**Hand-over after the customer visit: folding camera quadcopter**

The customer moulds plastic housings and assembles circuit boards. It wants a product of its own to sell to walkers, roof inspectors and hobby film-makers: a quadcopter with folding arms and a camera on a three-axis gimbal. Volume is 50,000 a year. Its moulds don't reliably fill walls under 0.8 mm, and final assembly is by hand with small screwdrivers.

**Carrying and setting up**
- Folded, propeller blades not counted: within 220 × 130 × 95 mm, for a bag pocket.
- Ready to fly, propellers turning: within a 550 mm square landing mat.
- Ready to fly, with battery: no more than 700 g.
- Arms open and fold by hand without tools, with less than 10 N at the arm's end.

**Flying**
- 35 minutes in hover, drawing 68 W from an 11.4 V supply.
- Full thrust at least 1.7 times its own weight, for gusts.
- Obstacles noticed on all sides from 15 m.
- Outdoors in full sun and dry weather. Rain is not asked for.

**Filming**
- The camera looks straight down and up to 25° above the horizon, and pans 25° each way.
- The picture stays level while the craft banks 30°.
- The camera must never touch a flat floor when the craft stands on it, whatever way the gimbal has fallen.
- Pictures go onto a microSD card (11 × 15 × 1 mm), changed without opening the craft.

**Battery**
- Comes out by hand, and can't reach its contacts upside down.
- Charges outside the craft from an ordinary USB supply.

**Design reasoning**

## What 35 minutes and 68 W demand

Energy: 68 W × 35/60 h = 39.7 Wh. Three 3.8 V, 3500 mAh pouch cells in series give 11.4 V × 3.5 Ah = 39.9 Wh. They weigh 3 × 63 = 189 g. I aim for 600 g in all, 100 g under the limit.

At 600 g each rotor lifts 1.47 N in hover. With a 205 mm propeller (disc 0.033 m²) the ideal power is 1.47^1.5 / √(2 × 1.225 × 0.033) = 6.3 W, or 25 W for four. That is 37% of 68 W; whether the other 43 W cover losses and electronics is to be tested.

The other load cases are full thrust, estimated at 2.8 N a rotor, the motor's reaction torque, and handling of the gimbal.

## Folding long arms into a short bag

| Choice | Option | At the brief's limits | Result |
|---|---|---|---|
| Arms | Fixed | Motors 268.6 × 244.3 mm apart, plus 26.8 mm pods: 295 × 271 mm | Too big for 220 × 130 |
| | Folding, both pairs at one level | The rear arms must move out past the front ones, 14 mm a side: 114 + 28 = 142 mm wide | Too wide |
| | Folding, pairs 34 mm apart in height | 199 × 114 mm | Chosen |
| Propeller | 150 mm | At 700 g, 43 W ideal: 64% of the supply | Too little left for losses |
| | 205 mm | At 700 g, 32 W ideal: 47% | Chosen |
| Gimbal leads | Looped outside | Can snag through 140° of pitch | Rejected |
| | Through hollow shafts | Bores of 3.2 and 3.0 mm pass 0.9 mm bundles | Chosen |

The front arms hinge at the shoulders and fold 128.4° rearward. The rear arms hinge low in the tail and fold 120° forward, beneath them. The price is an order: the rear pair folds first, because the front legs sweep through its place.

## A hinge that holds itself open

Each arm turns on a 6 mm pin. A 54 N spring presses a face cam with 30° flanks into notches in the arm's root. Each notch lies 8° past its stop, so the cam rests on a flank and keeps pressing the arm home. At 4.5 mm radius, with friction of 0.15 working against it, that gives 54 × tan 21.5° × 4.5 = 96 N·mm. The motor's reaction is at most 44 N·mm.

Thrust tries to tip the root about its heel, at the shim's edge 7.8 mm behind the pin's axis. The spring resists 54 × 7.8 / 133.8 = 3.1 N at the front rotor, and the weight of motor, propeller and arm adds about 0.4 N: 3.5 N against 2.8 N. Beyond that, a ring in the cover catches the root after 0.3 mm.

The cam is steel, since plastic would creep under a lasting spring load. The leads run round the pin in the root's underside, and slack loops in the hull take up the turn.

## Rotors

The bought 1806 motor turns 1300 rpm per volt, so it gives 9.55 / 1300 = 7.3 mN·m per ampere: 44 mN·m at its 6 A limit. With a propeller efficiency of 55% and estimated speeds of 5,150 and 7,100 rpm, hover needs about 21 mN·m (30 rated) and full thrust about 40. Two ball bearings carry the 3 mm shaft, and there is no reducer.

Four motors draw 24 A at most. The cells give 3.5 Ah × 10 C = 35 A, and the blade plug carries 30 A.

The blades swing on sleeves 9 mm from the shaft and are flung straight by the spin. Toward the tip their trailing edge ends blunt, 0.85 to 0.9 mm thick, because an edge tapered to 0.35 mm might not fill.

## Keeping the picture level

The chain is yaw, roll, pitch, hung on four hollow silicone balls. All three motors drive directly, so there is no gear backlash, and each has two ball bearings.

| Axis | Worst gravity load | Motor, rated |
|---|---|---|
| Yaw | All 45 g taken at the camera, 14.5 mm out, craft tilted 30°: 3.2 mN·m | 6 mN·m |
| Roll | Pitch motor 2.8 g at 17 mm, lens module 3.5 g at 3.4 mm: 0.6 mN·m | 6 mN·m |
| Pitch | 15 g taken 5 mm off axis: 0.7 mN·m | 2 mN·m |

The stiffness of the leads comes on top and needs a test. Moulded stops limit every axis, so handling can't wind up the leads. The controller homes on the stops, then keeps inside them.

## Pieces for a moulder's shop

At 50,000 a year nearly every structural piece repays a mould. Main walls are 1.1 to 1.4 mm, with draft on the deep ones. Openings in side walls, where the cavity shuts on the core, lean 3°.

| Pieces | Material | Process, and what it asks |
|---|---|---|
| Hull, arms, strips, legs, hinge pins, hubs, blades | PA6-GF30 | Moulded; arms are channels open below, so they need no slides |
| Cover, belly plate, button | ASA, for sunlight | Moulded; slides form the cover's side vents |
| Battery tunnel | ABS | Moulded; its roof carries two boards |
| Gimbal links, frame, carrier, bezel | PC-ABS | Moulded; links are half shells closed round their motors |
| Battery case | PC-ABS V0 | Moulded; a ridge melts in the ultrasonic weld |
| Lenses, window, pod caps | PC | Moulded |
| Hinge cam | Stainless 316 | Metal injection moulded; flat back for sintering |
| Hinge shim, spring | Stainless 301, spring steel | Blanked; coiled |
| Trunnion | Brass | Turned in one chucking |
| Heat spreaders | Aluminium 6063 | Extruded, sawn, anodised |
| Leg pads | EPDM | Die-cut |
| Circuit boards | FR4 | Etched, placed and reflowed |

Motors, bearings, cells, camera module, laser scanner, dampers, connectors and screws are bought. Two of the eight small lenses cover belly lamps; those in the nose and flanks have nothing behind them.

## Battery, card and wiring

The pack slides in from the tail on rails and is held by two latches. Two 1.2 mm ribs beneath it run in notches of the sill. Upside down, they stand 0.8 mm above the top of the opening and stop the pack there. Its own board holds fuses, cell protection and a step-up USB charger.

The card enters through a funnel in the tail. The video board's lead has seven ways where the gimbal's and satellite board's have six, so it can't be swapped with them.

## Building and opening it

1. Each arm gets its motor, leads, lamp, strip, and leg or cap.
2. The camera closes round its module, the yoke round the camera, the yaw arm round both motors.
3. The video board and gimbal go into the hull from above, then shims, arms, cams, springs and pins.
4. The tunnel with its boards follows, then cover, belly plate, propellers and pack.

One screw from below holds each hinge. The cover has its own screws into the pins, so it comes off without freeing the arms. There are 93 screws, a heavy load for hand assembly.

## Check against the brief

Three changes required below before release are not yet in the model: larger cells; a battery case with a thicker wall at its weld, with a tunnel to suit; and a stop under the gimbal's carrier, or longer legs and feet.

- **Folded size:** met with the present cells; 199 × 114 × 85 mm without blades, within 220 × 130 × 95 mm. Straight blades reach 103 mm from their shafts. The outer ones swing back by little more than 120°, so they can't lie right along the arms; the room they need in the bag is to be tested.
- **Landing mat:** met; 474 × 450 mm on a 550 mm square.
- **Mass:** met with the present cells, on an estimate of 600 g against 700 g; to be weighed with the larger ones.
- **35 minutes at 68 W, 11.4 V:** missed; on paper 39.9 / 68 h = 35 minutes, but that empties the cells with no reserve, and the craft would fall. So the controller lands it at a tenth of its charge, after 0.9 × 39.9 / 68 h = 32 minutes. For 35 minutes the cells must hold 39.7 / 0.9 = 44 Wh, or 3.9 Ah, at a cost in mass, hover power and room; their size, case and tunnel have to be worked out. To be tested.
- **Thrust:** 4 × 2.8 / 5.9 = 1.9 times weight, estimated; to be tested. At 1.7 times, the craft may weigh 4 × 2.8 / 1.7 = 6.6 N, or 670 g, so larger cells and their case may add only 70 g.
- **Folding force:** about 0.3 N·m, or 2.5 N at the rotor, estimated; to be tested.
- **Camera angles:** met; 90° down, 30° up, 30° pan and 35° roll each way in use (asked: 90°, 25°, 25° and 30°), with stops beyond. How far the front propellers enter the picture when it looks up is to be tested.
- **Floor clearance:** missed in the worst case; the sag at rest is to be tested. The yoke clears by about 1.5 mm at its 42° roll stop, but the sag of the silicone balls, at rest and in a hard landing, comes off that. Squashed flat, the balls would give 4.2 − 2 × 0.6 = 3 mm, so a stop under the carrier, or longer legs and feet, must be added before release. Grass would touch it.
- **Obstacles:** the scanner is rated 360° and 20 m; its range in full sun and its view over the front blades are to be tested.
- **Battery and card:** upside down, met: 33.2 + 1.2 = 34.4 mm of pack against a 33.6 mm opening. Card, met: 11 × 1 mm through 13 × 2.6 mm. The pull that frees the pack from its plug, and charging from an ordinary USB supply, are to be tested.
- **Sun and dry weather:** ageing, and the heat of cells and boards under a sunlit cover, are to be tested. The body is vented and not sealed, so rain stays excluded.
- **0.8 mm walls:** missed at the rims of the battery case's weld (0.5 mm); how well they fill is to be tested. Two rims of 0.8 mm with 0.05 mm between them take a 1.65 mm wall, and the case has 1.1 mm. The wider case and tunnel have to be worked out together with the larger cells. The blades meet the limit: square to its faces, their thinnest trailing edge is 0.9 × cos 26° = 0.81 mm. The drag that the blunt edges add is to be tested.
- **Screwdriver assembly:** met for the 93 screws, all cross-headed; lenses are glued, battery leads soldered and the pack is welded, so the customer must be asked whether it has an ultrasonic press.
- **Volume:** the processes suit 50,000 a year; capacity is not costed. The hours for 93 × 50,000 = 4.65 million screws have to be worked out before release.

Two margins are thin: the motors' torque at full thrust, 44 mN·m against about 40 before the added drag of blunt blades, and the hinge, 3.5 N against 2.8 N. Both stay open. If the torque measured at a thrust of 1.7 times the weight passes 44 mN·m, a motor with more torque is needed. Folding takes about 2.5 N of the 10 N allowed, which leaves room for a stronger hinge spring; its size has to be worked out from the measured thrust. The cover's ring limits an overload.

design.py (build123d, millimetres) builds the pieces and their assembly, and ends with product, the parts list, where each made piece names the folder of its shop programs. Its other words: bodies: what moves as one, the first standing still; joins: how the copies of a body hold; joints: a tree, each at 0 in the pose drawn; stops: copies that meet at the end of a range; followers: pushed along until they touch; springs: their two ends; cables: drawn only; order: each copy with the way it comes from, and how far; show: about six seconds of the product at work; limbs: a latch, tab or flap that bends as part of its piece; yearly: how many are made in a year; spec: the ratings, loads, sizes and flows of such a product; drives: what moves each axis; tools: tool points with their payload; balances: it walks, flies, swims or balances. Part 1 of 3:

FILE: design.py
"""Folding camera quadcopter with a three-axis gimbal. Nose toward -y, the craft's left toward +x."""

import math
from functools import cache
from typing import NamedTuple

from build123d import *


# Moulding
WALL = 1.4  # hull, cover, belly plate
THIN = 1.2  # arms, tunnel, gimbal plates
FINE = 1.1  # gimbal links, battery case
DRAFT = 1.0
SHELL_DRAFT = 0.7  # deep shells
SHUT_OFF = 3.0  # edges of openings, where the cavity shuts on the core
RIB = 1.0
COVE, THIN_COVE, ROOT_COVE = WALL / 2, THIN / 2, WALL / 4  # inside corners between walls, and at the roots of long ribs
GLUE = 0.05  # bond line
FAR = 150  # cutters reach this far


class Screw(NamedTuple):
    """A thread-forming screw, with the holes and bosses that take it."""
    d: float
    pilot: float
    clear: float
    sink: float  # counterbore for its head
    boss: float


SMALL_SCREW = Screw(1.4, 1.1, 1.6, 3.0, 3.2)
SHELL_SCREW = Screw(1.7, 1.3, 1.9, 3.5, 4.0)
HINGE_SCREW = Screw(2.0, 1.55, 2.2, 4.1, 5.0)
SINK_BOSS = 5.5  # round a shell screw's counterbore
SEAT = 1.0  # under a sunk head

# Body outlines: the left half from nose to tail, as (x, y, corner radius)
HEAD = [(0, -105.6, 100), (19, -102.3, 4), (32.3, -95.2, 3), (41.6, -52, 20), (44.2, -42, 12), (41, -31.5, 8), (22, -7.5, 3)]
NOSE_LEAN = 20  # the nose and its corners overhang
NOSE_SEAM = 56
TRUNK_X = 26.9
TRUNK_FRONT = -41.5
TRUNK_NOSE = [(23.6, TRUNK_FRONT, 2), (TRUNK_X - 0.3, -37, 2)]
TAIL_CORNER, TAIL_TIP = (31, 70.5), 77
TAIL = [(40.5, 50, 6), (42.6, 62.5, 3), (*TAIL_CORNER, 8), (0, TAIL_TIP, 100)]
TAIL_START = 29.5
FLOOR_Z = 7.5  # underside of the tail
TAIL_RIM, TAIL_SEAM = 12, 26.5  # the rear arms swing between these
SLOT_FRONT = 32.3
TAIL_LUG_TOP, TAIL_LUG_EDGE, TAIL_LUG_CORNER = 32.6, 2, (40.5, 46, 6)
SHOULDER_RIM, SHOULDER_LUG = 45.7, 55.8  # the front arms swing between these
SEAM_Y = (-93, -74, -58.6, -14)  # where the seam turns: nose, cheek, slot, flank
ARCH_X = 46
# Arched surfaces as rows of (y, z on the centre line, z at ARCH_X)
CHIN = [(-108, 52.5, 52.5), (-96, 45.3, 46), (-84, 42.2, 43.3), (-72, 39.5, 45), (-60, 34.8, 46), (-48, 30, 45.8), (-36, 29.5, 46.3), (-24, 36.5, 48), (-12, 44.5, 48), (0, 52, 53)]
ROOF = [(-110, 56.2, 51), (-90, 63.5, 53.5), (-70, 67.3, 57), (-50, 69, 60.3), (-30, 69.8, 58.8), (-10, 70, 52), (10, 70, 50), (30, 70, 50), (50, 69.8, 50), (70, 69, 50), (90, 67, 49)]
CHIN_PANEL_X, CHIN_PANEL_H = 18.2, 0.9  # the middle of the chin stands proud, from the nose to the gimbal
GIMBAL_OPENING = [(0, -86.6, 60), (19, -85.3, 4), (24.6, -81, 4), (23.5, -64, 30), (20.5, -48, 8), (14, -43.2, 8)]
BULKHEAD_TOP = 52
NOSE_SCREWS = [(15.6, -92.9), (29.9, -84.9)]
NOSE_BOSS_TOP = 54
EYE_X, EYE_Y, EYE_Z = 26.5, -92.4, 50.7
EYE_SCOOP = [(4, 4.9, 4.3, 4.2), (17, 12.7, 4.9, 4.6)]  # ahead of the seat: how far, and its reach inward, outward and upward
SIDE_EYES, SIDE_EYE_Z = (1, 51), 57.3
SIDE_VENTS, SIDE_VENT_PITCH, SIDE_VENT = (17.8, 33.8), 2.9, (1.4, 4)  # two groups of four slanted slots
LENS_D, LENS_H, LENS_DISH = 6, 1.8, 8.4  # behind them: lamps in the belly, nothing in the nose and flanks
FOOT_X, FOOT_Y, FOOT_D, FOOT_H, FOOT_CONE, FOOT_BLEND = 23, 54.8, 5, 3, 7.4, 12
GATE_ROOM = (2, 0.5)  # behind a glued lens or plate, for the stub of its pin gate: wide and deep
BUTTON_AT, BUTTON_D = (13, 48.2), 6.2
SWITCH, SWITCH_H, SWITCH_TRAVEL, BUTTON_PLAY = (2.8, 4.2, 1.4), 2, 0.4, 0.3  # the switch closes half-way through its travel
OUTLET_Y, OUTLET = 37, (15, 3.6)
FLOOR_WINDOW = (15.3, -33, 24)  # half width, front, rear
TONGUES = (-6, 9)  # ribs that line up the cover

# Belly plate
BELLY_Z, BELLY_X, BELLY_FRONT, BELLY_REAR, BELLY_KNEE = 2.5, 21.5, -37.5, 25, 6.7
BELLY_SLOT = 1.1
BELLY_SLOTS = [(8, -34.5, -17.3), (13.6, -34.3, -12.6), (19, -29.5, -7.3), (8, 6.4, 23.4), (13.6, 2, 23.4), (19, -2.9, 23.4)]  # x, from, to
BELLY_VENTS, BELLY_VENT_Y = (5.5, 16.6), -39.2
BELLY_HOLES, BELLY_HOLE_X, BELLY_HOLE_D = (-25.5, -16, -6.5), 23.7, 2.6
BELLY_SCREWS = [(19.8, -34.5), (22.9, 18)]
BELLY_LAMPS = (-29, 19.6)
FLOW_Y, FLOW_D = -9.3, 3.2
RANGER_Y, RANGER_WINDOW = 2.4, (12.6, 6.6)


class Arm(NamedTuple):
    y: float  # of its hinge
    z: float  # underside of its root
    angle: float  # left arm, from +x
    fold: float  # left arm, about +z
    length: float
    offset: float  # of the pod, sideways
    droop: float
    root: float  # height of the root
    screws: tuple  # places of the strip's screws along it


FRONT = Arm(-44.5, 47, -38, 128.4, 126, 0, 3, 8.5, (11.5, 61.5, 107.5))
REAR = Arm(55.6, 13.1, 32, -120, 118.5, 4.5, 3.5, 13.1, (11.5, 55.8, 99))
ARMS = [(FRONT, 1), (FRONT, -1), (REAR, 1), (REAR, -1)]
HINGE_X = 35
BEAM_W, BEAM_H, BEAM_KNEE = 13.8, 8, 10  # the beam's underside is level with the root at BEAM_KNEE
STRIP_BOSS = 2.5
GATE_TAB_X, GATE_TAB_W, GATE_TAB_Z = 5.6, 3, 0.2  # the strip is gated at the end of a tab, which lies free in the root's cable way
CLAMP_PAD, CLAMP_PAD_X = (12, 10, 3.2), 24  # foam, drawn squeezed from 4.5, that grips the leads before they enter the hinge
ROOT_R, WEB_Z = 8, 3  # the leads pass below WEB_Z
# Hinge parts, their heights over the root's underside
PIN_D, PIN_PLAY, PIN_FLATS, PIN_FOOT, PIN_HEAD, PIN_SKIRT = 6, 0.25, 4.6, 2.2, 1.1, (4.7, 5.9)
KEY_ARC, KEY_PLAY, LEAD_IN = 50, 0.1, 0.4
SHIM_BORE, SHIM_D, SHIM_T = 6.4, 15.6, 0.4
CHANNEL_Z, NOTCH_Z = 2.8, 4.6  # roof of the cable way, and floor of the cam's pocket
CAM_D, CAM_T, CAM_LIFT, CAM_FLANK = 11.6, 1.5, 0.9, 30
CAM_TRACK, CAM_BIAS, CAM_REST = 4.5, 8, 0.4  # each notch lies CAM_BIAS past its stop, so the cam rests on the flank and presses the arm home
SPRING_D, SPRING_WIRE, SPRING_COILS, SPRING_FITTED, SPRING_FREE = 9, 1.1, 2, 5.7, 9.3  # 54 N; its ground ends leave 0.8 to solid with the cam lifted
CAM_Z = NOTCH_Z + CAM_REST
SPRING_SEAT = CAM_Z + CAM_T + SPRING_FITTED
PIN_BOTTOM, PIN_TOP = -SHIM_T - PIN_FOOT, SPRING_SEAT + PIN_HEAD
HINGE_SEAT, HINGE_SCREW_L, COVER_SCREW_L = PIN_BOTTOM - 1.2, 8, 6
STOP_T, STOP_FACE, FOLDED_STOP = 1.6, (7.8, 13), 20.5  # places along the open front arm and the folded rear arm
STOP_FLANK, STOP_RELIEF, STOP_Z = BEAM_W / 2 - 0.09, (5, 14, BEAM_W / 2 - 0.3), WEB_Z + 0.2  # the open stops bear on the solid top of the beam: its skirts are set back there
HEEL = 2.8  # of the root's rim, between its two cable gates: on it the spring holds down 3.5 N of thrust
CABLE_GATE = [(-5.5, HEEL / 2), (-3.7, 4.4), (-6.5, 7.7), (-10, HEEL / 2)]

# Pods, legs and lamps
POD_R, POD_BORE, POD_H, POD_SEAT, POD_FLOOR = 13.4, 12.1, 16, 9, 1.6
PLUG_WINDOW, PLUG_WINDOW_ARC = (7.4, 11.7), 50
LAMP_ARC, LAMP_Z, LAMP_PLAY = 140, 3, 0.1
LEG_SCREW_R, LEG_SCREW_ANGLES = 9.1, (50, 140, 220, 310)
LEG_ROOT, LEG_TIP = (3, 13, 5), (5.3, 9.7, 4.3)  # inner x, outer x, half width
LEG_BLEND, POD_BLEND, PAD_T = 1.8, 1.5, 1.5
CAP_H, CAP_R, CAP_SPIGOT = 3.6, 10.6, 2
FINGER_AT, FINGER_W, FINGER_BARB, FINGER_RAMP, FINGER_PLAY = (5, 9.1), 2.6, 0.75, 30, 0.1  # the cap's snap fingers, by their outer faces
LAMP_BOARD, LAMP_HANG = (15, 7.6, 1.0), 2.8
ANTENNA = (0.4, 4.4, 26)

# Rotor motors and propellers
BELL_D, MOTOR_H, MOTOR_BASE, MOTOR_PCD, MOTOR_SHAFT, STATOR_D = 23.6, 15.2, 2.8, 12, 3, 18
MOTOR_BEARING = (3, 7, 3)
BELL_TOP, BELL_PILOT = 3, 5
PIVOT_R, SLEEVE_D, EYE_D, EYE_H, BLADE_PLAY, HUB_T, HUB_SEAT = 9, 4.2, 7.8, 5, 0.1, 1.7, 2.3
BLADE_SWING = (-121, 113)  # of an anticlockwise blade, until its neck nears the hub
ROTOR_ANGLES = (52, -56, -63, 58)
ROTOR_WAYS = (-1, 1, 1, -1)  # 1: anticlockwise from above
# Blade stations: x from the pivot, leading edge y and z, trailing edge y and z, thickness, thickness where the tail is cut
BLADE = [(2.8, 2.4, 2.5, -2.4, 2.5, 4.0, 2.8), (5.5, 3.4, 3.4, -3.2, 2.1, 3.5, 2.1), (9, 5.2, 5.8, -5, 0.6, 2.9, 1.5), (14, 7.2, 7.8, -8.8, -1.4, 2.4, 1.1),
         (21, 9.5, 8.6, -11.4, -2.4, 2.1, 1.0), (31, 11.4, 7.5, -11.2, -2.2, 1.9, 0.95), (41, 11.8, 6.4, -9.4, -1.3, 1.8, 0.9), (51, 11.8, 5.5, -7.6, -0.6, 1.7, 0.9),
         (61, 11.7, 4.8, -6, 0.2, 1.6, 0.9), (71, 11.6, 4.1, -4.6, 0.9, 1.5, 0.85), (77, 11.2, 3.5, -3.7, 1.2, 1.4, 0.85), (82, 9.6, 2.9, -3, 1.5, 1.3, 0.85),
         (87, 6.3, 2.4, -2.8, 1.7, 1.2, 0.85), (93.6, 2, 2.2, -3.3, 1.9, 1.1, 0.85)]
CAMBER, NOSE_LAND = 0.04, 0.2  # the mould parts on the land
TAIL_CUT = 0.8  # the blade ends blunt, so far ahead of its stations' trailing edge, while its wall still fills


class Pancake(NamedTuple):
    """A gimbal motor: base on z = 0, flatted output hub toward +z"""
    base_d: float
    base_h: float
    base_flats: float
    rotor_d: float
    height: float
    neck: float  # length of the hub's neck
    neck_d: float
    neck_flats: float
    flange_d: float
    bore: float
    bearing: tuple


BIG = Pancake(16.8, 2, 15.6, 15.4, 7.8, 1.5, 7, 5.6, 9, 3.2, (4, 7, 2))
LITTLE = Pancake(12.2, 1.2, 11.6, 11, 5.2, 3.05, 5, 4, 6.6, 0, (1.5, 4, 1.2))
FLANGE = 0.9
BIG_PCD = 11.4

# Gimbal
YAW_Y, PITCH_Y, LENS_Z = -70, -84.5, 20
YAW_RANGE, ROLL_RANGE, PITCH_RANGE = (-40, 40), (-42, 42), (-40, 100)  # from lug to lug; the controller homes on them, then keeps within 30, 35, and -30 to 90
PITCH_LUG, PITCH_LUG_X = (7.6, 9), 15.6  # its radii, and how far it reaches over the yoke
YAW_LUG, YAW_LUG_ARC, YAW_LUG_Z, YAW_FINGER_W = (8.7, 10.2), 18, (43, 45), 3.2  # its radii, and the heights between which it meets the carrier's fingers
CAMERA_W, CAMERA_H, CAMERA_R, CAMERA_FRONT, CAMERA_BACK = 24.4, 17.4, 3.6, 9, 7.5
LENS_X, BARREL_D, GLASS_D, BEZEL = 3.4, 8.6, 10.4, (20.2, 13.2, 1.2)
BEZEL_GATE_X = -5.5
CAMERA_SCREWS = [(-7.4, 4.7), (-7.4, -4.7)]
YOKE_IN, YOKE_OUT, YOKE_R, YOKE_H, YOKE_HUB_R = 13, 20.5, 7.2, 4.8, 6.2
YOKE_FRONT, YOKE_BACK = 13.2, 19.5  # its cross member, behind the pitch axis
YOKE_SCREW = (16.9, 15.6)
IDLER_BEARING, CABLE_SLEEVE = (5, 8, 2.5), (3, 3.55)
TRUNNION_D, TRUNNION_FLANGE, TRUNNION_BORE, TRUNNION_CHAMFER = IDLER_BEARING[0] - 0.03, 7, 3.6, 0.3
GAP = 0.3  # between a rotor's face and the link that it drives
ROLL_BASE_Y = PITCH_Y + YOKE_BACK + GAP + BIG.height
YAW_ARM_R, YAW_ARM_Z, YAW_ARM_TOP, YAW_ARM_W = 9.6, 36.5, 42.3, 5.5
YAW_ARM_FRONT, YAW_ARM_BACK = -62.5, -53
YAW_ARM_SCREWS = [(-76.9, 39.4), (-59, 33.4)]  # y, z
YAW_BASE_Z = YAW_ARM_TOP + GAP + BIG.height
FRAME = [(19, -86.5, 4), (30.3, -76.5, 3), (29.5, -58.5, 3), (19, -50.5, 4)]
FRAME_Z, FRAME_HOLE = 47, 26
FRAME_SCREWS = [(27.5, -74), (26.5, -61)]
DAMPERS, DAMPER_D, DAMPER_H, DAMPER_NECK, DAMPER_LIP, DAMPER_BORE, DAMPER_WALL = [(15, -80), (15, -58)], 8.6, 4.2, 3.8, 5.4, 2, 0.6
CARRIER_Z = FRAME_Z + THIN + DAMPER_H
YAW_LEAD_HOLE = 3  # in the carrier: it passes the yaw motor's lead with its plug on

# Battery and tunnel
CELL, CELL_PITCH, CUSHION = (34, 86, 9.6), 9.7, (30, 66, 2)  # the foam is drawn squeezed from 3; it lets the cells swell
CELL_SPACER = (5, 22)  # a foam strip between the two rows of tabs holds the board off the cells
THERMISTOR, THERMISTOR_Y = (2, 4, 1.2), 3  # on the top cell, clear of the board's heat
PACK_X, PACK_FRONT, PACK_REAR, PACK_Z, PACK_H = 18.5, -22.5, 75.5, 15.5, 33.2
PACK_MID, PACK_STEP = PACK_Z + PACK_H / 2, 0.8
DIRECTOR, DIRECTOR_MELT = (0.35, 0.3), 0.1  # the weld's ridge, wide and high, and the layer that it melts down to
PACK_RAMP = (4, 1.8)  # the nose's lead-in, long and high
PACK_KEY_X, PACK_KEY, PACK_KEY_START = 9.2, (1.2, 1.2), 16  # two ribs under the pack run in notches of the sill; upside down they meet the cover
PACK_BOARD, PACK_BOARD_Y = (33.4, 30.4, 1.2), -15.5
SOCKET_X, SOCKET, CHARGE_X, CHARGE_PORT = -6.5, (14, 8), 9, (9, 4)
PIN_TAPE, PIN_TAPE_Z, CHARGE_PINS = (12.6, 4, 0.25), PACK_MID - 0.3, (9.2, 1.15)  # the tape bridges the charging socket's pins, so wide and high on the board's back
CHARGE_LAMP_X, CHARGE_LAMP_HOLE = 2.5, (1.2, 1.6)  # the lamp shows while the pack charges, out of the craft
LATCH_ROOT, LATCH_X, LATCH_T, LATCH_H, LATCH_BARB, LATCH_CATCH = 57, 19.8, 1.5, 9, 1.35, 70.3
LATCH_SWING = 5.5
BAY_X, BAY_TOP, BAY_R = 21.6, 49.1, 2  # the opening in the tail, level with the top of the latches; it is widest at the seam
TUNNEL_X, TUNNEL_Z, TUNNEL_SKIRT, TUNNEL_REAR = 18.9, 12.6, 42, 69
TUNNEL_FLARE, TUNNEL_FLARE_Y = 20, 61.5  # its mouth widens to the opening
TUNNEL_TOP = BAY_TOP + THIN
TUNNEL_SCREWS = [(23, -16), (23, 26)]
RAIL_X = 17.1  # the rails run from the plug to the sill


BOARD_HOLE = 2.0
GROMMET_NECK, GROMMET_D, GROMMET_LIP, EYELET_D, EYELET_FLANGE = 3.8, 5.4, 0.7, 2.6, 0.4  # the lips are drawn squeezed from 0.8


class Board(NamedTuple):
    """A circuit board lying level, with its screw holes on the left half"""
    half: float
    front: float
    rear: float
    z: float
    t: float
    holes: list
    hole_d: float = BOARD_HOLE


FLIGHT = Board(20, -35, 42, 54.6, 1.2, [(16.5, -11), (16.5, 37.5)], GROMMET_NECK)
SATELLITE = Board(18, 45, 68, 54.6, 1.0, [(14.5, 64)])
VIDEO = Board(15.5, -39.5, 71.5, 12.5, 1.0, [(12, -36.2), (12, 31), (12, 56)])  # the last screws back up the power switch
GIMBAL = Board(17, -86, -53, 56.6, 1.0, [(13.5, -69)])
CHIP, CHIP_AT, THERMAL_PAD, GAP_PAD_Y = (9, 9, 1.2), (10, 9), 0.8, -17
SPREADER_W, SPREADER_H, SPREADER_T, SPREADER_FINS, SPREADER_FRONT, SPREADER_L = 9.7, 5.3, 1.0, 4, -31, 53  # their fins hang over the belly's slots
CARD_Z, CARD_SLOT, CARD_MOUTH = 11.6, (13, 2.6), (14.6, 4.2)  # for a microSD card, 11 x 15 x 1, with room for a fingernail
# Plugs and wire pads as (x, y, angle) on their boards; at angle 0 pin 1 lies toward -x, and a level plug's mouth faces -y
MOTOR_PLUGS = [(12.2, -30.3, 0), (-12.2, -30.3, 0), (15.3, 26, 90), (-15.3, 26, 270)]
LAMP_PLUGS = [(16.6, -5, 90), (-16.6, -5, 270), (16.6, 15.5, 90), (-16.6, 15.5, 270)]
FLIGHT_PLUGS = {"battery": (-2.7, -26.3, 0), "gimbal": (0, -31.6, 0), "laser": (0, -20.5, 0), "video": (16.6, 5.5, 90), "satellite": (-7, 38.5, 0)}
GIMBAL_PLUGS = {"supply": (-5.5, -56.4, 0), "yaw": (5.5, -55.5, 180), "roll": (14.5, -78.4, 90), "pitch": (-14.5, -78.4, 270), "gyro": (14.5, -61.5, 90)}
VIDEO_PLUGS = {"supply": (0.5, -29.5, 0), "camera": (0, -35, 0), "antennas": [(9, -29.5, 0), (-9, -29.5, 0)]}  # on its back, which faces up
SATELLITE_PLUG = (-13, 53, 90)
VIDEO_WAYS = 7  # the video board's lead has one way more than the gimbal's and the satellite board's, so that it can't be swapped with them
MOTOR_PIN_PITCH, BATTERY_PAD_PITCH, LAMP_PADS = 2, 5.4, [(-5.6, 1.8), (-5.6, -1.8)]  # plus first
CELL_TABS = [(8, -10.4), (-8, -10.4), (-8, 3.4), (8, 3.4), (8, 10.2), (-8, 10.2)]  # minus and plus of each cell, from the lowest up
TAB_FOLDS, THERMISTOR_PADS = (-4, -4, -4, 7.5, 4, 4), [(-1, 13.7), (1, 13.7)]  # each tab's fold, above the middle of its cell
LASER_Y, LASER_Z, LASER_D, LASER_H, LASER_SCREWS = -28, 70.3, 30, 15, 10


# Shapes that moulded pieces are built from

def slope(degrees):
    return math.tan(math.radians(degrees))


def polar(r, degrees):
    return r * math.cos(math.radians(degrees)), r * math.sin(math.radians(degrees))


def both(half):
    """The whole outline, or all places, from those of the left half."""
    return list(half) + [(-c[0], *c[1:]) for c in reversed(half) if c[0]]


def oblong(x0, x1, y0, y1, r=0):
    return [(x0, y0, r), (x1, y0, r), (x1, y1, r), (x0, y1, r)]


def centred(w, h, r=0, x=0, y=0):
    return oblong(x - w / 2, x + w / 2, y - h / 2, y + h / 2, r)


def ring(corners, z=0.0, inset=0.0):
    """The outline through anticlockwise corners at height z, moved inward by inset (one value, or one a side)."""
    count = len(corners)
    insets = inset if isinstance(inset, list) else [inset] * count
    spots = [Vector(c[0], c[1], z) for c in corners]
    ways = [(spots[(k + 1) % count] - spots[k]).normalized() for k in range(count)]
    bends = []
    for k, corner in enumerate(corners):
        a, b = ways[k - 1], ways[k]
        turn = a.cross(b).Z
        spot = spots[k] + (b * insets[k - 1] - a * insets[k]) / turn
        if len(corner) < 3 or not corner[2]:
            bends.append((spot,))
            continue
        r = max(corner[2] - math.copysign(1, turn) * (insets[k - 1] + insets[k]) / 2, 0.3)
        half = math.acos(a.dot(b)) / 2
        bends.append((spot - a * r * math.tan(half), spot + (b - a).normalized() * r * (1 / math.cos(half) - 1), spot + b * r * math.tan(half)))
    edges = []
    for bend, following in zip(bends, bends[1:] + bends[:1]):
        if len(bend) == 3:
            edges.append(Edge.make_three_point_arc(*bend))
        edges.append(Edge.make_line(bend[-1], following[0]))
    return Wire(edges)


def stacked(*rings):
    return Solid.make_loft(list(rings), ruled=True)


def prism(corners, z0, z1, inset=0.0):
    return Solid.extrude(Face(ring(corners, z0, inset)), (0, 0, z1 - z0))


def tapered(corners, z0, z1, true_at, lean=DRAFT, inset=0.0):
    """A prism whose sides lean in going up (out, if lean is negative), at its true size at one height."""
    leans = lean if isinstance(lean, list) else [lean] * len(corners)
    return stacked(*(ring(corners, z, [inset / math.cos(math.radians(a)) + (z - true_at) * slope(a) for a in leans]) for z in (z0, z1)))


def cone(d0, d1, z0, z1, at=(0, 0)):
    plane = Plane((at[0], at[1], z0), x_dir=(1, 0, 0), z_dir=(0, 0, math.copysign(1, z1 - z0)))
    return Solid.make_cylinder(d0 / 2, abs(z1 - z0), plane) if d0 == d1 else Solid.make_cone(d0 / 2, d1 / 2, abs(z1 - z0), plane)


def rod(d, z0, z1, at=(0, 0)):
    return cone(d, d, z0, z1, at)


def peg(d, tip, root, at=(0, 0), lean=SHELL_DRAFT):
    """A boss, or the pin that forms a hole: d across at its tip, drafted toward its root."""
    return cone(d, d + 2 * abs(root - tip) * slope(lean), tip, root, at)


def rib(a, b, tip, root, t=RIB):
    """A rib from a to b, t thick at its free edge and drafted toward its root."""
    way = Vector(b[0] - a[0], b[1] - a[1])
    blade = tapered(oblong(0, way.length, -t / 2, t / 2), min(tip, root), max(tip, root), tip, math.copysign(SHELL_DRAFT, tip - root))
    return Pos(a[0], a[1]) * Rot(0, 0, math.degrees(math.atan2(way.Y, way.X))) * blade


def turned(profile, arc=360):
    """A profile of (r, z) revolved about z, centred on +x if it is only a sector."""
    face = Face(Wire.make_polygon([(r, 0, z) for r, z in profile]))
    return Solid.revolve(face if arc == 360 else face.rotate(Axis.Z, -arc / 2), arc, Axis.Z)


def sector(r0, r1, z0, z1, arc=360):
    return turned([(r0, z0), (r1, z0), (r1, z1), (r0, z1)], arc)


def flatted(d, flats, z0, z1):
    """A round with two flats that face along x."""
    return (rod(d, z0, z1) & prism(centred(flats, 2 * d), z0 - 1, z1 + 1)).solid()


def across(profile):
    """A profile of (y, z), drawn right across the craft."""
    return Solid.extrude(Face(Wire.make_polygon([(-FAR, y, z) for y, z in profile])), (2 * FAR, 0, 0))


def arched(rows, toward, wall=0.0):
    """All that lies above (toward 1) or below (-1) an arched surface, less a wall."""
    sections = []
    for y, middle, edge in rows:
        middle, edge, end = middle + toward * wall, edge + toward * wall, rows[0][1] + toward * 60
        left, right = (ARCH_X, y, edge), (-ARCH_X, y, edge)
        sections.append(Wire([Edge.make_bezier(right, (0, y, 2 * middle - edge), left), *Wire.make_polygon([left, (ARCH_X, y, end), (-ARCH_X, y, end), right], close=False).edges()]))
    return Solid.make_loft(sections)


def sunk_hole(screw, at, seat, mouth, through):
    """Counterbore from its mouth to the head's seat, and the clearance hole on from there."""
    return [peg(screw.sink, seat, mouth, at), rod(screw.clear, seat, through, at)]


def pilot_hole(screw, at, mouth, floor):
    """A pilot with its lead-in."""
    way = math.copysign(1, floor - mouth)
    return Pos(*at) * turned([(0, mouth - way * 0.1), (screw.pilot / 2 + 0.35, mouth - way * 0.1), (screw.pilot / 2, mouth + way * 0.25), (screw.pilot / 2, floor), (0, floor)])


def coved(room, r, way):
    """A room, rounded where its walls meet its roof (way 1) or its floor (-1)."""
    lid = max((face for face in room.faces() if way * face.normal_at().Z > 0.7), key=lambda face: face.area)
    return room.fillet(r, lid.edges())


def rooted(post, ground, r, below=FAR):
    """A post and its ground, rounded where the two meet below a height."""
    whole = (ground + post).solid()
    return whole.fillet(r, new_edges(post, ground, combined=whole).filter_by_position(Axis.Z, 0, below))


def pair(shape):
    return [shape, shape.mirror(Plane.YZ)]


ALONG_X = Plane.YZ.location  # lays a shape built along z along +x: its x and y become y and z
FORWARD = Plane.XZ.location  # along -y: its x and y become x and z
BACKWARD = Rot(-90, 0, 0)  # along +y
INWARD = Rot(0, -90, 0)  # along -x
FLIP, QUARTER = Rot(180, 0, 0), Rot(0, 0, 90)


# Places

def hinge_at(arm, side=1):
    return side * HINGE_X, arm.y


def arm_place(arm, side=1, turn=0):
    angle = arm.angle + turn
    return Pos(*hinge_at(arm, side), arm.z) * Rot(0, 0, angle if side > 0 else 180 - angle)


def underside(arm, x):
    """Height of the beam's underside over that of the root."""
    return (BEAM_KNEE - x) * slope(arm.droop)


def pod_z(arm):
    return round(underside(arm, arm.length - 6), 1)


def pod_in_arm(arm, side=1):
    return Pos(arm.length, side * arm.offset, pod_z(arm))


def pod_place(arm, side=1):
    return arm_place(arm, side) * pod_in_arm(arm, side)


def pin_place(arm, side=1):
    """The cam's ridges lie half-way through the fold, so that one pair of notches suits both sides."""
    return arm_place(arm, side, arm.fold / 2)


def cam_place(arm, side=1):
    return pin_place(arm, side) * Pos(0, 0, CAM_Z)


def beside_arm(arm, turn, along, out):
    """A place on the clockwise side of the left arm, out from its flank."""
    place = (arm_place(arm, 1, turn) * Pos(along, -STOP_FLANK - out)).position
    return place.X, place.Y


# Hull, cover and belly plate

LOWER_OUTLINE = both(TRUNK_NOSE + [(TRUNK_X, TAIL_START, 3)] + TAIL)
HEAD_OUTLINE = both(HEAD)
HULL_LEANS = [-NOSE_LEAN if max(a[1], b[1]) <= HEAD[2][1] else -SHELL_DRAFT for a, b in zip(HEAD_OUTLINE, HEAD_OUTLINE[1:] + HEAD_OUTLINE[:1])]
BAY_SEAM_X = BAY_X + (PACK_MID + LATCH_H - TAIL_SEAM) * slope(SHUT_OFF)
BAY_AT_SEAM = oblong(-BAY_SEAM_X, BAY_SEAM_X, TUNNEL_REAR - 3, FAR - 10)


def chin_panel(wall):
    """It ends within the gimbal's opening."""
    plan = oblong(-CHIN_PANEL_X, CHIN_PANEL_X, CHIN[0][0] + 1, GIMBAL_OPENING[2][1] + 3)
    return tapered(plan, 38, NOSE_SEAM + 3, 44, [0, -20, 0, -20], wall) & arched(CHIN, 1, 1.08 * wall - CHIN_PANEL_H)


@cache
def hull_body(wall=0.0, cove=0.0):
    """The hull's outside before it is cut at the seam, or the room that a wall leaves in it, its lower corners rounded by cove."""
    top = NOSE_SEAM + 1 + wall
    sides, chin = tapered(HEAD_OUTLINE, 27, top, NOSE_SEAM, HULL_LEANS, wall), arched(CHIN, 1, 1.08 * wall)
    trunk = tapered(LOWER_OUTLINE, FLOOR_Z + wall, top + 0.5, TAIL_SEAM, -SHELL_DRAFT, wall)
    if cove:
        return (coved((sides & chin).solid(), cove, -1) + [sides & chin_panel(wall), coved(trunk, cove, -1)]).solid()
    head = (sides & (chin + chin_panel(wall))).solid()
    return (head + trunk).solid() if wall else rooted(trunk, head, COVE, SHOULDER_RIM)


@cache
def above_hull():
    """All above the hull's rim: the seam, the slots of the rear arms and the battery opening."""
    seam = across([(-FAR, NOSE_SEAM), (SEAM_Y[0], NOSE_SEAM), (SEAM_Y[1], SHOULDER_RIM), (SEAM_Y[3] + 0.6, SHOULDER_RIM), (SLOT_FRONT - 1, TAIL_SEAM), (FAR, TAIL_SEAM), (FAR, FAR), (-FAR, FAR)])
    flank = STOP_FLANK - STOP_Z * (slope(SHUT_OFF) - slope(DRAFT))
    stop = [(arm_place(REAR) * Pos(x, flank)).position for x in (-10, 70)]  # the wall's end stops the open arm, above its relief
    slot = tapered([(stop[0].X, SLOT_FRONT), (stop[1].X, SLOT_FRONT), (stop[1].X, stop[1].Y), (stop[0].X, stop[0].Y)], TAIL_RIM, TAIL_SEAM + 5, REAR.z, -SHUT_OFF)
    bay = tapered(BAY_AT_SEAM, PACK_Z, TAIL_SEAM + 5, TAIL_SEAM, -SHUT_OFF)
    notch = tapered(oblong(PACK_KEY_X - PACK_KEY[0], PACK_KEY_X + PACK_KEY[0], TUNNEL_REAR, FAR - 20), PACK_Z - PACK_KEY[1] - 0.3, PACK_Z + 1, PACK_Z, -SHUT_OFF)
    return (seam + [*pair(slot), bay, *pair(notch)]).solid()


def eye_sockets():
    """What the front slide forms: a scoop to each lens seat, drawn out toward the middle of the nose."""
    r = LENS_D / 2 + GLUE
    rims = [Edge.make_circle(r, Plane.XY.offset(z)) for z in (0, 1)]
    rims += [Edge.make_ellipse((inward + outward) / 2, upward, Plane(((outward - inward) / 2, 0, z))) for z, inward, outward, upward in EYE_SCOOP]
    return pair(Pos(EYE_X, EYE_Y, EYE_Z) * FORWARD * (stacked(*(Wire([rim]) for rim in rims)) + rod(GATE_ROOM[0], -GATE_ROOM[1], 0.5)))


def card_slot():
    """What the rear slide forms: a funnel in the tail's wall, to the card's socket."""
    levels = [(CARD_SLOT, 0.8, 0.05), (CARD_SLOT, 2.1, 0), (CARD_MOUTH, 2.9, 0), (CARD_MOUTH, 20, -0.3)]
    return Pos(0, VIDEO.rear, CARD_Z) * BACKWARD * stacked(*(ring(centred(*size, 0.6), z, inset) for size, z, inset in levels))


def hull_sinks():
    """Screw holes that open downward."""
    holes = [hole for at in both(NOSE_SCREWS) for hole in sunk_hole(SHELL_SCREW, at, NOSE_BOSS_TOP - 1.5, 40, NOSE_BOSS_TOP + 0.1)]
    for arm, side in ARMS:
        at = hinge_at(arm, side)
        holes += sunk_hole(HINGE_SCREW, at, arm.z + HINGE_SEAT, arm.z - 10, arm.z + PIN_BOTTOM + 0.1)
    return holes + [pilot_hole(SHELL_SCREW, at, FLOOR_Z, FLOOR_Z + 4.8) for at in both(BELLY_SCREWS)]


def hinge_boss(arm):
    """The left boss for the hinge pin, in the ribbed collar on which the shim lies"""
    at, seat, foot = hinge_at(arm), arm.z - SHIM_T, arm.z - 12
    collar = peg(SHIM_D, seat, foot, at) - peg(SHIM_D - 2 * RIB, foot - 1, seat + 1, at, 0.55)
    return [peg(PIN_D + 2 * THIN, seat, foot, at), collar, *(Pos(*at) * rib(polar(3.6, a), polar(ROOT_R - 0.5, a), seat, foot) for a in range(30, 360, 60))]


def arm_stops():
    """A braced face for the open front arm, and a rib for the folded rear arm, tied to the battery's rail"""
    (start, end), face, top = STOP_FACE, STOP_T / 2 + 0.1, FRONT.z + BEAM_H
    middle = (start + end) / 2 - 0.4
    tip, heel = (beside_arm(REAR, REAR.fold, FOLDED_STOP, out) for out in (0.22, 7.8))
    return [rib(beside_arm(FRONT, 0, start, face), beside_arm(FRONT, 0, end, face), top, 36, STOP_T),
            rib(beside_arm(FRONT, 0, middle, face), beside_arm(FRONT, 0, middle, 10), top - 0.2, 36.5, STOP_T),
            rib(beside_arm(FRONT, 0, start + 0.5, face), beside_arm(FRONT, 0, 3, -0.3), FRONT.z - SHIM_T - 0.2, 37.5, THIN),
            rib(tip, heel, REAR.z + 4.5, FLOOR_Z - 1, STOP_T), rib((heel[0] + 1, heel[1]), (RAIL_X, heel[1]), TUNNEL_Z - 0.3, FLOOR_Z - 0.8, THIN)]


def battery_rail():
    """The left rail, rounded into the floor on both sides"""
    floor, sunk = FLOOR_Z + WALL, FLOOR_Z
    root = RIB / 2 + (PACK_Z - floor) * slope(SHELL_DRAFT)
    section = both([(root + 2 * ROOT_COVE, sunk), (root + 2 * ROOT_COVE, floor), (root, floor, ROOT_COVE), (RIB / 2, PACK_Z)])
    return Pos(RAIL_X, 0) * FORWARD * prism(section, -TAIL_TIP, -PACK_FRONT) & tapered(oblong(0, TRUNK_X, PACK_FRONT + 0.2, FAR), sunk - 1, PACK_Z + 1, PACK_Z, SHELL_DRAFT)


def hull_fittings():
    """Bosses, posts, stops and ribs of the left side, before they are trimmed to the hull"""
    low = FLOOR_Z - 1
    return [
        *(peg(SINK_BOSS, NOSE_BOSS_TOP, 38, at) for at in NOSE_SCREWS),
        *(peg(SHELL_SCREW.boss, FRAME_Z, 33, at) for at in FRAME_SCREWS),
        *(peg(SHELL_SCREW.boss, FLOOR_Z + 5.8, low, at) for at in BELLY_SCREWS),
        *(peg(SHELL_SCREW.boss, TUNNEL_Z, low, at) for at in TUNNEL_SCREWS),
        *(peg(SHELL_SCREW.boss, VIDEO.z, low, at) for at in VIDEO.holes),
        *hinge_boss(FRONT), *hinge_boss(REAR), *arm_stops(),
        tapered([(EYE_X - 9.4, EYE_Y - 9), (EYE_X + 4.6, EYE_Y - 9), (EYE_X + 4.6, EYE_Y + WALL, 1), (EYE_X - 3.5, EYE_Y + WALL, 1)], 40, NOSE_SEAM - 0.6, NOSE_SEAM - 0.6),
        rib((34.6, SEAM_Y[1] + 1), beside_arm(FRONT, 0, 10.4, 1.3), SHOULDER_LUG - 0.4, 38, THIN),  # closes the front of the arm's slot
        battery_rail(),
        *(rib((TRUNK_X - 2.9, y), (TRUNK_X - WALL - 0.5, y), SHOULDER_RIM + 1 - (y - SEAM_Y[3]) * 0.42, low) for y in TONGUES),
        *(rib((TRUNK_X - 2.4, y), (TRUNK_X - 0.8, y), SHOULDER_RIM - 2 - (y - SEAM_Y[3]) * 0.42, low + 0.2, RIB - 0.2) for y in TONGUES),
        rib((TRUNK_X - 0.3, -30), (TRUNK_X - 0.3, SEAM_Y[3] - 0.5), SHOULDER_LUG - 0.4, 35, THIN),  # closes its back
        *(rib(at, (at[0] + 5, at[1]), top - 0.3, root, 2.4) for at, top, root in
          [(NOSE_SCREWS[1], NOSE_BOSS_TOP - 3.5, 38), (BELLY_SCREWS[1], FLOOR_Z + 5.8, low), *((at, TUNNEL_Z, low) for at in TUNNEL_SCREWS)]),
    ]


def bulkhead():
    """The rear wall of the gimbal's recess."""
    y = TRUNK_FRONT + 0.1
    outline = [(22.3, y - 6.6), (23.1, y - 5.8), (16.4, y + RIB), (-16.4, y + RIB), (-23.1, y - 5.8), (-22.3, y - 6.6), (-15.9, y), (15.9, y)]
    return tapered(outline, 25, BULKHEAD_TOP, BULKHEAD_TOP, 0.55) & hull_body(WALL / 2)


def foot_post():
    """A cone that blends into the tail's underside."""
    tip, root = (FOOT_D / 2 + 0.3, 0, FOOT_H), (FOOT_BLEND / 2, 0, FLOOR_Z + 0.1)
    flank = Edge.make_bezier(tip, (FOOT_CONE / 2 - 0.2, 0, FLOOR_Z - 0.3), root)
    return Solid.revolve(Face(Wire([flank, *Wire.make_polygon([root, (0, 0, root[2]), (0, 0, FOOT_H), tip], close=False).edges()])), 360, Axis.Z)


def make_hull():
    with BuildPart() as fittings:
        add(hull_fittings())
        add(hull_body(WALL / 2), mode=Mode.INTERSECT)
    with BuildPart() as hull:
        add(hull_body())
        add(hull_body(WALL, COVE), mode=Mode.SUBTRACT)
        add(above_hull(), mode=Mode.SUBTRACT)
        add(pair(fittings.part))
        add(bulkhead())
        add([Pos(*at) * foot_post() for at in both([(FOOT_X, FOOT_Y)])])
        add(hull_wells(), mode=Mode.SUBTRACT)
        add(prism(both(GIMBAL_OPENING), 20, FRAME_Z + 1), mode=Mode.SUBTRACT)
        add(prism(oblong(-FLOOR_WINDOW[0], *FLOOR_WINDOW, 2), FLOOR_Z - 1, FLOOR_Z + 2), mode=Mode.SUBTRACT)
        add(prism(centred(*OUTLET, 0.8, y=OUTLET_Y), FLOOR_Z - 1, FLOOR_Z + 2), mode=Mode.SUBTRACT)
        add(rod(BUTTON_D + 0.4, FLOOR_Z - 1, FLOOR_Z + 2, BUTTON_AT), mode=Mode.SUBTRACT)
        add(hull_sinks(), mode=Mode.SUBTRACT)
        add([*eye_sockets(), card_slot()], mode=Mode.SUBTRACT)
    return hull.part


def hull_wells():
    """Pilots, the hinge pins' sockets and the feet's hollows, which open upward"""
    wells = [pilot_hole(SHELL_SCREW, at, FRAME_Z, FRAME_Z - 4.4) for at in both(FRAME_SCREWS)]
    wells += [pin_place(*a) * flatted(PIN_D + KEY_PLAY, PIN_FLATS + KEY_PLAY, PIN_BOTTOM, 0) for a in ARMS]
    wells += [pilot_hole(SHELL_SCREW, at, TUNNEL_Z, TUNNEL_Z - 4.3) for at in both(TUNNEL_SCREWS)]
    wells += [pilot_hole(SHELL_SCREW, at, VIDEO.z, VIDEO.z - 4.05) for at in both(VIDEO.holes)]
    return wells + [cone(FOOT_D - 1.6, FOOT_CONE - 2, FOOT_H + WALL, FLOOR_Z + 2, at) for at in both([(FOOT_X, FOOT_Y)])]


@cache
def cover_body(wall=0.0, cove=0.0):
    """The cover's outside before it is cut at the seam, or the room that a wall leaves in it, rounded by cove under the roof."""
    low = TAIL_SEAM - 2 - wall
    corner_y = TAIL_TIP + (TAIL_CORNER[1] - TAIL_TIP) * TRUNK_X / TAIL_CORNER[0]
    trunk = tapered(both([(TRUNK_X + 0.3, -30), (TRUNK_X, corner_y, 3), TAIL[-1]]), low, 75, TAIL_SEAM, SHELL_DRAFT, wall)
    head = tapered(HEAD_OUTLINE, SHOULDER_RIM - 2 - wall, 76, NOSE_SEAM, SHELL_DRAFT, wall)
    lug = both([(TRUNK_X - 3, SLOT_FRONT - 3.6), TAIL_LUG_CORNER] + TAIL[1:])
    knee, top = TAIL_LUG_TOP - TAIL_LUG_EDGE - 0.42 * wall, TAIL_LUG_TOP - wall if wall else TAIL_LUG_TOP + 1
    flanks = [top - knee if min(abs(a[0]), abs(b[0])) > TRUNK_X - 4 and a[0] * b[0] > 0 else 0 for a, b in zip(lug, lug[1:] + lug[:1])]
    drafted = [wall + (z - TAIL_SEAM) * slope(SHELL_DRAFT) for z in (low, knee, top)]
    lugs = stacked(ring(lug, low, drafted[0]), ring(lug, knee, drafted[1]), ring(lug, top, [drafted[2] + f for f in flanks]))
    if not wall:  # outside, the lugs' tops are rounded into the trunk
        lugs &= rooted(trunk, prism(centred(FAR, 2 * FAR), low - 1, TAIL_LUG_TOP), COVE)
    pad = peg(LASER_D + 1 - 2 * wall, LASER_Z - wall, LASER_Z - 6, (0, LASER_Y), 10)
    shell = ((trunk + head) & arched(ROOF, -1, 1.06 * wall)).solid()
    return ((coved(shell, cove, 1) if cove else shell) + [lugs, pad]).solid()


@cache
def below_cover():
    """All below the cover's rim, with the battery opening."""
    seam = across([(-FAR, NOSE_SEAM), (SEAM_Y[0], NOSE_SEAM), (SEAM_Y[1], SHOULDER_RIM), (SEAM_Y[1] + 1.5, SHOULDER_RIM + 0.1), (SEAM_Y[2], SHOULDER_LUG), (SEAM_Y[3], SHOULDER_LUG),
                   (SEAM_Y[3] + 0.6, SHOULDER_RIM), (SLOT_FRONT - 1, TAIL_SEAM), (FAR, TAIL_SEAM), (FAR, -FAR), (-FAR, -FAR)])
    bay = tapered(BAY_AT_SEAM, TAIL_SEAM - 5, BAY_TOP, TAIL_SEAM, SHUT_OFF)
    return (seam + bay.fillet(BAY_R, bay.edges().group_by(Axis.Z)[-1].filter_by(Axis.Y))).solid()


def cover_side_holes():
    """What the left slide forms: two lens seats in their dishes, and the vents."""
    face = TRUNK_X - 0.2
    seat = turned([(0, -2), (LENS_D / 2 + GLUE, -2), (LENS_D / 2 + GLUE, -0.6), (LENS_DISH / 2 + 1, 0.5), (0, 0.5)])
    w, h = SIDE_VENT
    slot = [(-w / 2 + 1, -h / 2), (w / 2 + 1, -h / 2), (w / 2 - 1, h / 2), (-w / 2 - 1, h / 2)]
    holes = [Pos(face, y, SIDE_EYE_Z) * ALONG_X * seat for y in SIDE_EYES]
    return holes + [Pos(face, y + (k - 1.5) * SIDE_VENT_PITCH, SIDE_EYE_Z) * ALONG_X * prism(slot, -2, 0.5) for y in SIDE_VENTS for k in range(4)]


def cover_fittings():
    """Bosses of the left side, and the rings that catch an overloaded arm, before they are trimmed to the cover"""
    parts = [peg(SHELL_SCREW.boss, NOSE_BOSS_TOP, 70, at) for at in NOSE_SCREWS]
    for arm, room in ((FRONT, arched(ROOF, -1, 1.04 * WALL)), (REAR, prism(centred(FAR, FAR), 0, TAIL_LUG_TOP - 0.98 * WALL))):
        at, top = hinge_at(arm), arm.z + arm.root + 12
        catch = peg(2 * ROOT_R - 0.8, arm.z + arm.root + 0.3, top, at) - peg(2 * ROOT_R - 3.2, top + 1, arm.z + arm.root - 1, at)
        parts.append(rooted(Compound([catch, peg(SINK_BOSS, arm.z + PIN_TOP, top, at)]), rod(2 * ROOT_R + 1, arm.z, top + 1, at) - room, ROOT_COVE))
    return parts


def cover_pilots():
    return [pilot_hole(SHELL_SCREW, at, NOSE_BOSS_TOP, NOSE_BOSS_TOP + 5.1) for at in both(NOSE_SCREWS)]


def cover_sinks():
    """For the screws into the hinge pins' heads"""
    return [hole for arm, side in ARMS for hole in sunk_hole(SHELL_SCREW, hinge_at(arm, side), arm.z + PIN_TOP + SEAT, arm.z + PIN_TOP + 7, arm.z + PIN_TOP - 0.1)]


def make_cover():
    with BuildPart() as fittings:
        add(cover_fittings())
        add(cover_body(WALL / 2), mode=Mode.INTERSECT)
    with BuildPart() as cover:
        add(cover_body())
        add(cover_body(WALL, COVE), mode=Mode.SUBTRACT)
        add(below_cover(), mode=Mode.SUBTRACT)
        add(pair(fittings.part))
        add(cover_pilots() + cover_sinks(), mode=Mode.SUBTRACT)
        add([hole for left in cover_side_holes() for hole in pair(left)], mode=Mode.SUBTRACT)
        with Locations((0, LASER_Y, LASER_Z)):  # the laser head's lead and screws
            Hole(3, 3)
            with GridLocations(2 * LASER_SCREWS, 0, 2, 1):
                Hole(SHELL_SCREW.clear / 2, 3)
    return cover.part


def belly_body(wall=0.0):
    """The belly plate's outside, or the room that a wall leaves in it."""
    sole = both([(BELLY_X - 1.5, BELLY_FRONT, 2), (BELLY_X, BELLY_FRONT + 2.2, 2), (BELLY_X, BELLY_REAR, 1.5)])
    rim = both(TRUNK_NOSE + [(TRUNK_X - 0.05, BELLY_REAR + 0.8, 1.5)])
    inset = (TAIL_SEAM - FLOOR_Z) * slope(SHELL_DRAFT) + wall
    flanks = [wall if a[1] == b[1] == BELLY_REAR else wall / 2 for a, b in zip(sole, sole[1:] + sole[:1])]
    return stacked(ring(sole, BELLY_Z + wall, flanks), ring(rim, BELLY_KNEE + 0.4 * wall, inset + 0.04), ring(rim, FLOOR_Z + wall, inset))


def belly_sinks():
    return [hole for at in both(BELLY_SCREWS) for hole in sunk_hole(SHELL_SCREW, at, FLOOR_Z - SEAT, BELLY_Z - 1, FLOOR_Z + 0.1)]


def make_belly():
    with BuildPart() as bosses:
        add([peg(SINK_BOSS, FLOOR_Z, BELLY_Z, at) for at in both(BELLY_SCREWS)])
        add([peg(LENS_DISH + 0.4, BELLY_Z + 3, BELLY_Z, (0, y)) for y in BELLY_LAMPS])
        add(belly_body(WALL / 2), mode=Mode.INTERSECT)
    with BuildPart() as belly:
        add(belly_body())
        add(belly_body(WALL), mode=Mode.SUBTRACT)
        add(bosses.part)
        with BuildSketch(Plane.XY.offset(BELLY_Z - 1)):
            for x, y0, y1 in both(BELLY_SLOTS):
                with Locations((x, (y0 + y1) / 2)):
                    SlotOverall(y1 - y0, BELLY_SLOT, rotation=90)
            with Locations(both([(x, BELLY_VENT_Y) for x in BELLY_VENTS])):
                SlotOverall(2.2, 1.3, rotation=90)
            with Locations(both([(BELLY_HOLE_X, y) for y in BELLY_HOLES])):
                Circle(BELLY_HOLE_D / 2)
            with Locations((0, RANGER_Y)):
                RectangleRounded(*(size + 2 * GLUE for size in RANGER_WINDOW), 2 + GLUE)
        extrude(amount=FLOOR_Z, mode=Mode.SUBTRACT)
        lamp = turned([(0, -0.2), (LENS_DISH / 2 + 0.2, -0.2), (LENS_D / 2 + GLUE, 1), (LENS_D / 2 + GLUE, 2), (LENS_D / 2 - 0.8, 2), (LENS_D / 2 - 0.8, 4), (0, 4)])
        add([Pos(0, y, BELLY_Z) * lamp for y in BELLY_LAMPS], mode=Mode.SUBTRACT)
        add(Pos(0, FLOW_Y, BELLY_Z) * turned([(0, -0.1), (4.1, -0.1), (FLOW_D / 2, 0.6), (FLOW_D / 2, 3), (0, 3)]), mode=Mode.SUBTRACT)
        add(belly_sinks(), mode=Mode.SUBTRACT)
    return belly.part


def make_lens():
    """A domed sensor lens, its flat back on z = 0."""
    with BuildPart() as lens:
        with BuildSketch(Plane.XZ):
            with BuildLine():
                Polyline((0, LENS_H), (0, 0), (LENS_D / 2, 0), (LENS_D / 2, 1))
                TangentArc((0, LENS_H), (LENS_D / 2, 1), tangent=(1, 0))
            make_face()
        revolve(axis=Axis.Z)
    return lens.part


def make_ranger_window():
    with BuildPart() as window:
        with BuildSketch():
            RectangleRounded(*RANGER_WINDOW, 2)
        extrude(amount=WALL)
        with BuildSketch(Plane.XY.offset(WALL)):  # flange inside the plate
            RectangleRounded(RANGER_WINDOW[0] + 1.6, RANGER_WINDOW[1] + 1.6, 2.8)
        extrude(amount=1)
        with Locations((3, 0), (-3, 0)):
            Cone(1.8, 1.2, 0.4, align=(Align.CENTER, Align.CENTER, Align.MIN), mode=Mode.SUBTRACT)
    return window.part

def make_button():
    """Its middle bears on the switch's plunger, and the rim round that stops on the switch's case."""
    r, top = BUTTON_D / 2, VIDEO.z - SWITCH_H - BUTTON_PLAY - FLOOR_Z
    rim = VIDEO.z - SWITCH[2] - SWITCH_TRAVEL - BUTTON_PLAY - FLOOR_Z
    with BuildPart() as button:
        add(turned([(0, 0.4), (r - 0.6, 0), (r, 0.3), (r, WALL), (r + 0.9, WALL), (r + 0.9, WALL + 0.95), (2.2, WALL + 0.95), (2, rim), (1.1, rim), (1, top), (0, top)]))
        add(prism(oblong(r + 0.1, BUTTON_D, -BUTTON_D, BUTTON_D), 0, top), mode=Mode.SUBTRACT)  # a flat on the flange clears the battery's rail
    return button.part


def make_foot():
    with BuildPart() as foot:
        add(cone(FOOT_D, FOOT_D - 0.8, 0, -FOOT_H))
    return foot.part


# Arms

def beam(arm, x0, x1, half, z0, z1, edge=0.0, lean=DRAFT):
    """A length of the drooping beam, from z0 to z1 over its underside."""
    top = half - (z1 - z0) * slope(lean)
    section = [(-half, z0), (half, z0), (top, z1, edge), (-top, z1, edge)]
    return Solid.extrude(Face(Pos(x0, 0, underside(arm, x0)) * ALONG_X * ring(section)), (x1 - x0, 0, underside(arm, x1) - underside(arm, x0)))


def lamp_window(inset=0.0):
    """The wedge that the front pod's window takes, widening downward, in the pod's coordinates."""
    ceiling = POD_SEAT - POD_FLOOR
    wedge = [(0, 0), *(polar(2 * POD_R, a) for a in (-LAMP_ARC / 2, 0, LAMP_ARC / 2))]
    return tapered(wedge, -2, ceiling, ceiling, SHUT_OFF, inset)


def arm_rooms(arm):
    """What opens downward: the cable way round the pin, the beam's channel and the pod's lamp room."""
    inside, lean, bore = BEAM_W / 2 - THIN, (CHANNEL_Z + 2) * slope(DRAFT), (PIN_D + PIN_PLAY) / 2 + 1.1
    pod, gate = pod_in_arm(arm), tapered(CABLE_GATE, -2, CHANNEL_Z, 0)
    rooms = [turned([(bore, -2), (ROOT_R - 1.05, -2), (ROOT_R - 1.05 - lean, CHANNEL_Z), (bore + lean, CHANNEL_Z)]),
             gate, gate.mirror(Plane.XZ), tapered(oblong(bore + 0.1, ROOT_R + 2, 0.05 - inside, inside - 0.05), -2, WEB_Z, 0),
             (beam(arm, 4.2, arm.length - 3, inside + 2 * slope(DRAFT), -2, BEAM_H - THIN, THIN_COVE) & tapered(oblong(ROOT_R + 0.2, FAR, -ROOT_R, ROOT_R), -FAR / 10, BEAM_H + 1, 0)) - pod * rod(2 * POD_BORE - 1, -3, 12),
             pod * coved(peg(2 * POD_BORE - 0.25, POD_SEAT - POD_FLOOR, -2, lean=DRAFT), THIN_COVE, 1)]
    relief = tapered(oblong(*STOP_RELIEF, ROOT_R + 1), -2, STOP_Z, 0)
    rooms += [relief, relief.mirror(Plane.XZ)]
    if arm is FRONT:
        rooms.append(pod * (lamp_window() & (peg(2 * POD_R + 2, POD_SEAT, -3, lean=SHUT_OFF) - rod(2 * POD_BORE - 2, -4, POD_H))))
    return rooms


def cam_ridges(r0, r1):
    """Two ridges along x, hanging from z = 0. They widen with the radius, so that their flanks bear all along."""
    foot = 0.3 + (CAM_LIFT + 0.1) / slope(CAM_FLANK)
    section = [(-0.3, -CAM_LIFT), (0.3, -CAM_LIFT), (foot, 0.1), (-foot, 0.1)]
    ridge = ALONG_X * stacked(*(ring([(y * r / CAM_TRACK, z) for y, z in section], r) for r in (r0, r1)))
    return [ridge, Rot(0, 0, 180) * ridge]


def arm_shape(arm):
    """The left arm along +x, the underside of its root at the origin."""
    pod, ceiling = pod_in_arm(arm), POD_SEAT - POD_FLOOR
    with BuildPart() as link:
        add(beam(arm, 3.5, arm.length - 6, BEAM_W / 2, 0, BEAM_H, 1))
        add(pod * cone(2 * POD_R, 2 * (POD_R - POD_H * slope(SHELL_DRAFT)), 0, POD_H))
        fillet(link.edges(Select.NEW).filter_by(lambda edge: edge.center().Z > pod_z(arm) + 2), POD_BLEND)
        add(cone(2 * ROOT_R, 2 * (ROOT_R - arm.root * slope(DRAFT)), 0, arm.root))
        add(arm_rooms(arm), mode=Mode.SUBTRACT)
        add(pod * coved(peg(2 * POD_BORE, POD_SEAT, POD_H + 1), THIN_COVE, -1), mode=Mode.SUBTRACT)
        # a web behind the stop's face, and bosses for the strip, the lamp board and the leg
        add(rib((arm.screws[0], THIN / 2 - BEAM_W / 2), (arm.screws[0], BEAM_W / 2 - THIN / 2), WEB_Z + 0.1, BEAM_H - THIN / 2, THIN))
        for x in arm.screws:
            add(peg(SHELL_SCREW.boss, underside(arm, x) + STRIP_BOSS, underside(arm, x) + BEAM_H - THIN / 2, (x, 0)))
            add(pilot_hole(SHELL_SCREW, (x, 0), underside(arm, x) + STRIP_BOSS, underside(arm, x) + STRIP_BOSS + 4.55), mode=Mode.SUBTRACT)
        add(pod * peg(SHELL_SCREW.boss - 0.2, ceiling - LAMP_HANG, ceiling + 0.5))
        add(pod * pilot_hole(SHELL_SCREW, (0, 0), ceiling - LAMP_HANG, POD_SEAT + 0.1), mode=Mode.SUBTRACT)
        for angle in LEG_SCREW_ANGLES if arm is FRONT else ():
            add(pod * peg(SHELL_SCREW.boss - 0.2, STRIP_BOSS, ceiling + 0.5, polar(LEG_SCREW_R, angle)))
            add(pod * pilot_hole(SHELL_SCREW, polar(LEG_SCREW_R, angle), STRIP_BOSS, STRIP_BOSS + 4.8), mode=Mode.SUBTRACT)
        # motor seat: three M2 on a 12 circle, and a window that passes the leads with their crimps on, which then go into the plug
        add(pod * Rot(0, 0, 180) * sector(*PLUG_WINDOW, ceiling - THIN_COVE, POD_SEAT + THIN_COVE, PLUG_WINDOW_ARC), mode=Mode.SUBTRACT)
        with BuildSketch(Plane(pod).offset(POD_SEAT + 0.1)):
            with PolarLocations(MOTOR_PCD / 2, 3):
                Circle(1.1)
            if arm is REAR:  # windows for the cap's fingers
                with Locations([(FINGER_AT[0], way * (FINGER_AT[1] + FINGER_PLAY - 1)) for way in (1, -1)]):
                    Rectangle(FINGER_W + 0.5, 2)
        extrude(amount=-POD_FLOOR - 0.2, mode=Mode.SUBTRACT)
        # the cam's pocket, its notches for open and folded, and the bore
        add(peg(CAM_D + 0.4, NOTCH_Z, arm.root + 1), mode=Mode.SUBTRACT)
        notches = [ridge & rod(CAM_D + 0.3, -2, 1) for ridge in cam_ridges(PIN_D / 2 - 0.5, CAM_D)]
        add([Pos(0, 0, NOTCH_Z) * Rot(0, 0, way * (abs(arm.fold) / 2 + CAM_BIAS)) * notch for way in (1, -1) for notch in notches], mode=Mode.SUBTRACT)
        add(peg(PIN_D + PIN_PLAY, 0, NOTCH_Z + 1, lean=0.55), mode=Mode.SUBTRACT)
    return link.part


def make_front_arm():
    return arm_shape(FRONT)


@cache
def make_left_rear_arm():
    return arm_shape(REAR)


def make_right_rear_arm():
    with BuildPart() as link:
        add(make_left_rear_arm().mirror(Plane.XZ))
    return link.part


def strip_sinks(arm):
    return [hole for x in arm.screws for hole in sunk_hole(SHELL_SCREW, (x, 0), underside(arm, x) + STRIP_BOSS - SEAT, underside(arm, x) - 1, underside(arm, x) + STRIP_BOSS + 0.1)]


def strip_shape(arm):
    """The lid of the left arm's channel, in the arm's coordinates."""
    half = BEAM_W / 2 - THIN - 0.1
    with BuildPart() as strip:
        add(beam(arm, 5, arm.length - 4, half, 0, THIN))
        add([peg(SINK_BOSS, underside(arm, x) + STRIP_BOSS, underside(arm, x) + 0.5, (x, 0)) for x in arm.screws])
        add([Pos(0, way * (half - 0.6)) * beam(arm, arm.screws[0] + 5, arm.screws[-1] - 3, 0.45, 0.5, STRIP_BOSS) for way in (1, -1)])  # stiffening lips
        add([rib((x, 0.6 - half), (x, half - 0.6), underside(arm, x) + STRIP_BOSS - 0.1, underside(arm, x) + 0.5) for x in (CLAMP_PAD_X - 3, CLAMP_PAD_X + 3)])  # saddles under the clamp pad
        add([rod(2 * ROOT_R + 0.2, -2, 5), pod_in_arm(arm) * rod(2 * POD_BORE + 0.3, -2, 5)], mode=Mode.SUBTRACT)
        add(beam(arm, GATE_TAB_X, arm.screws[0] - SHELL_SCREW.sink / 2, GATE_TAB_W / 2, GATE_TAB_Z, GATE_TAB_Z + THIN))
        add(strip_sinks(arm), mode=Mode.SUBTRACT)
    return strip.part


def make_front_strip():
    return strip_shape(FRONT)


def make_left_rear_strip():
    return strip_shape(REAR)
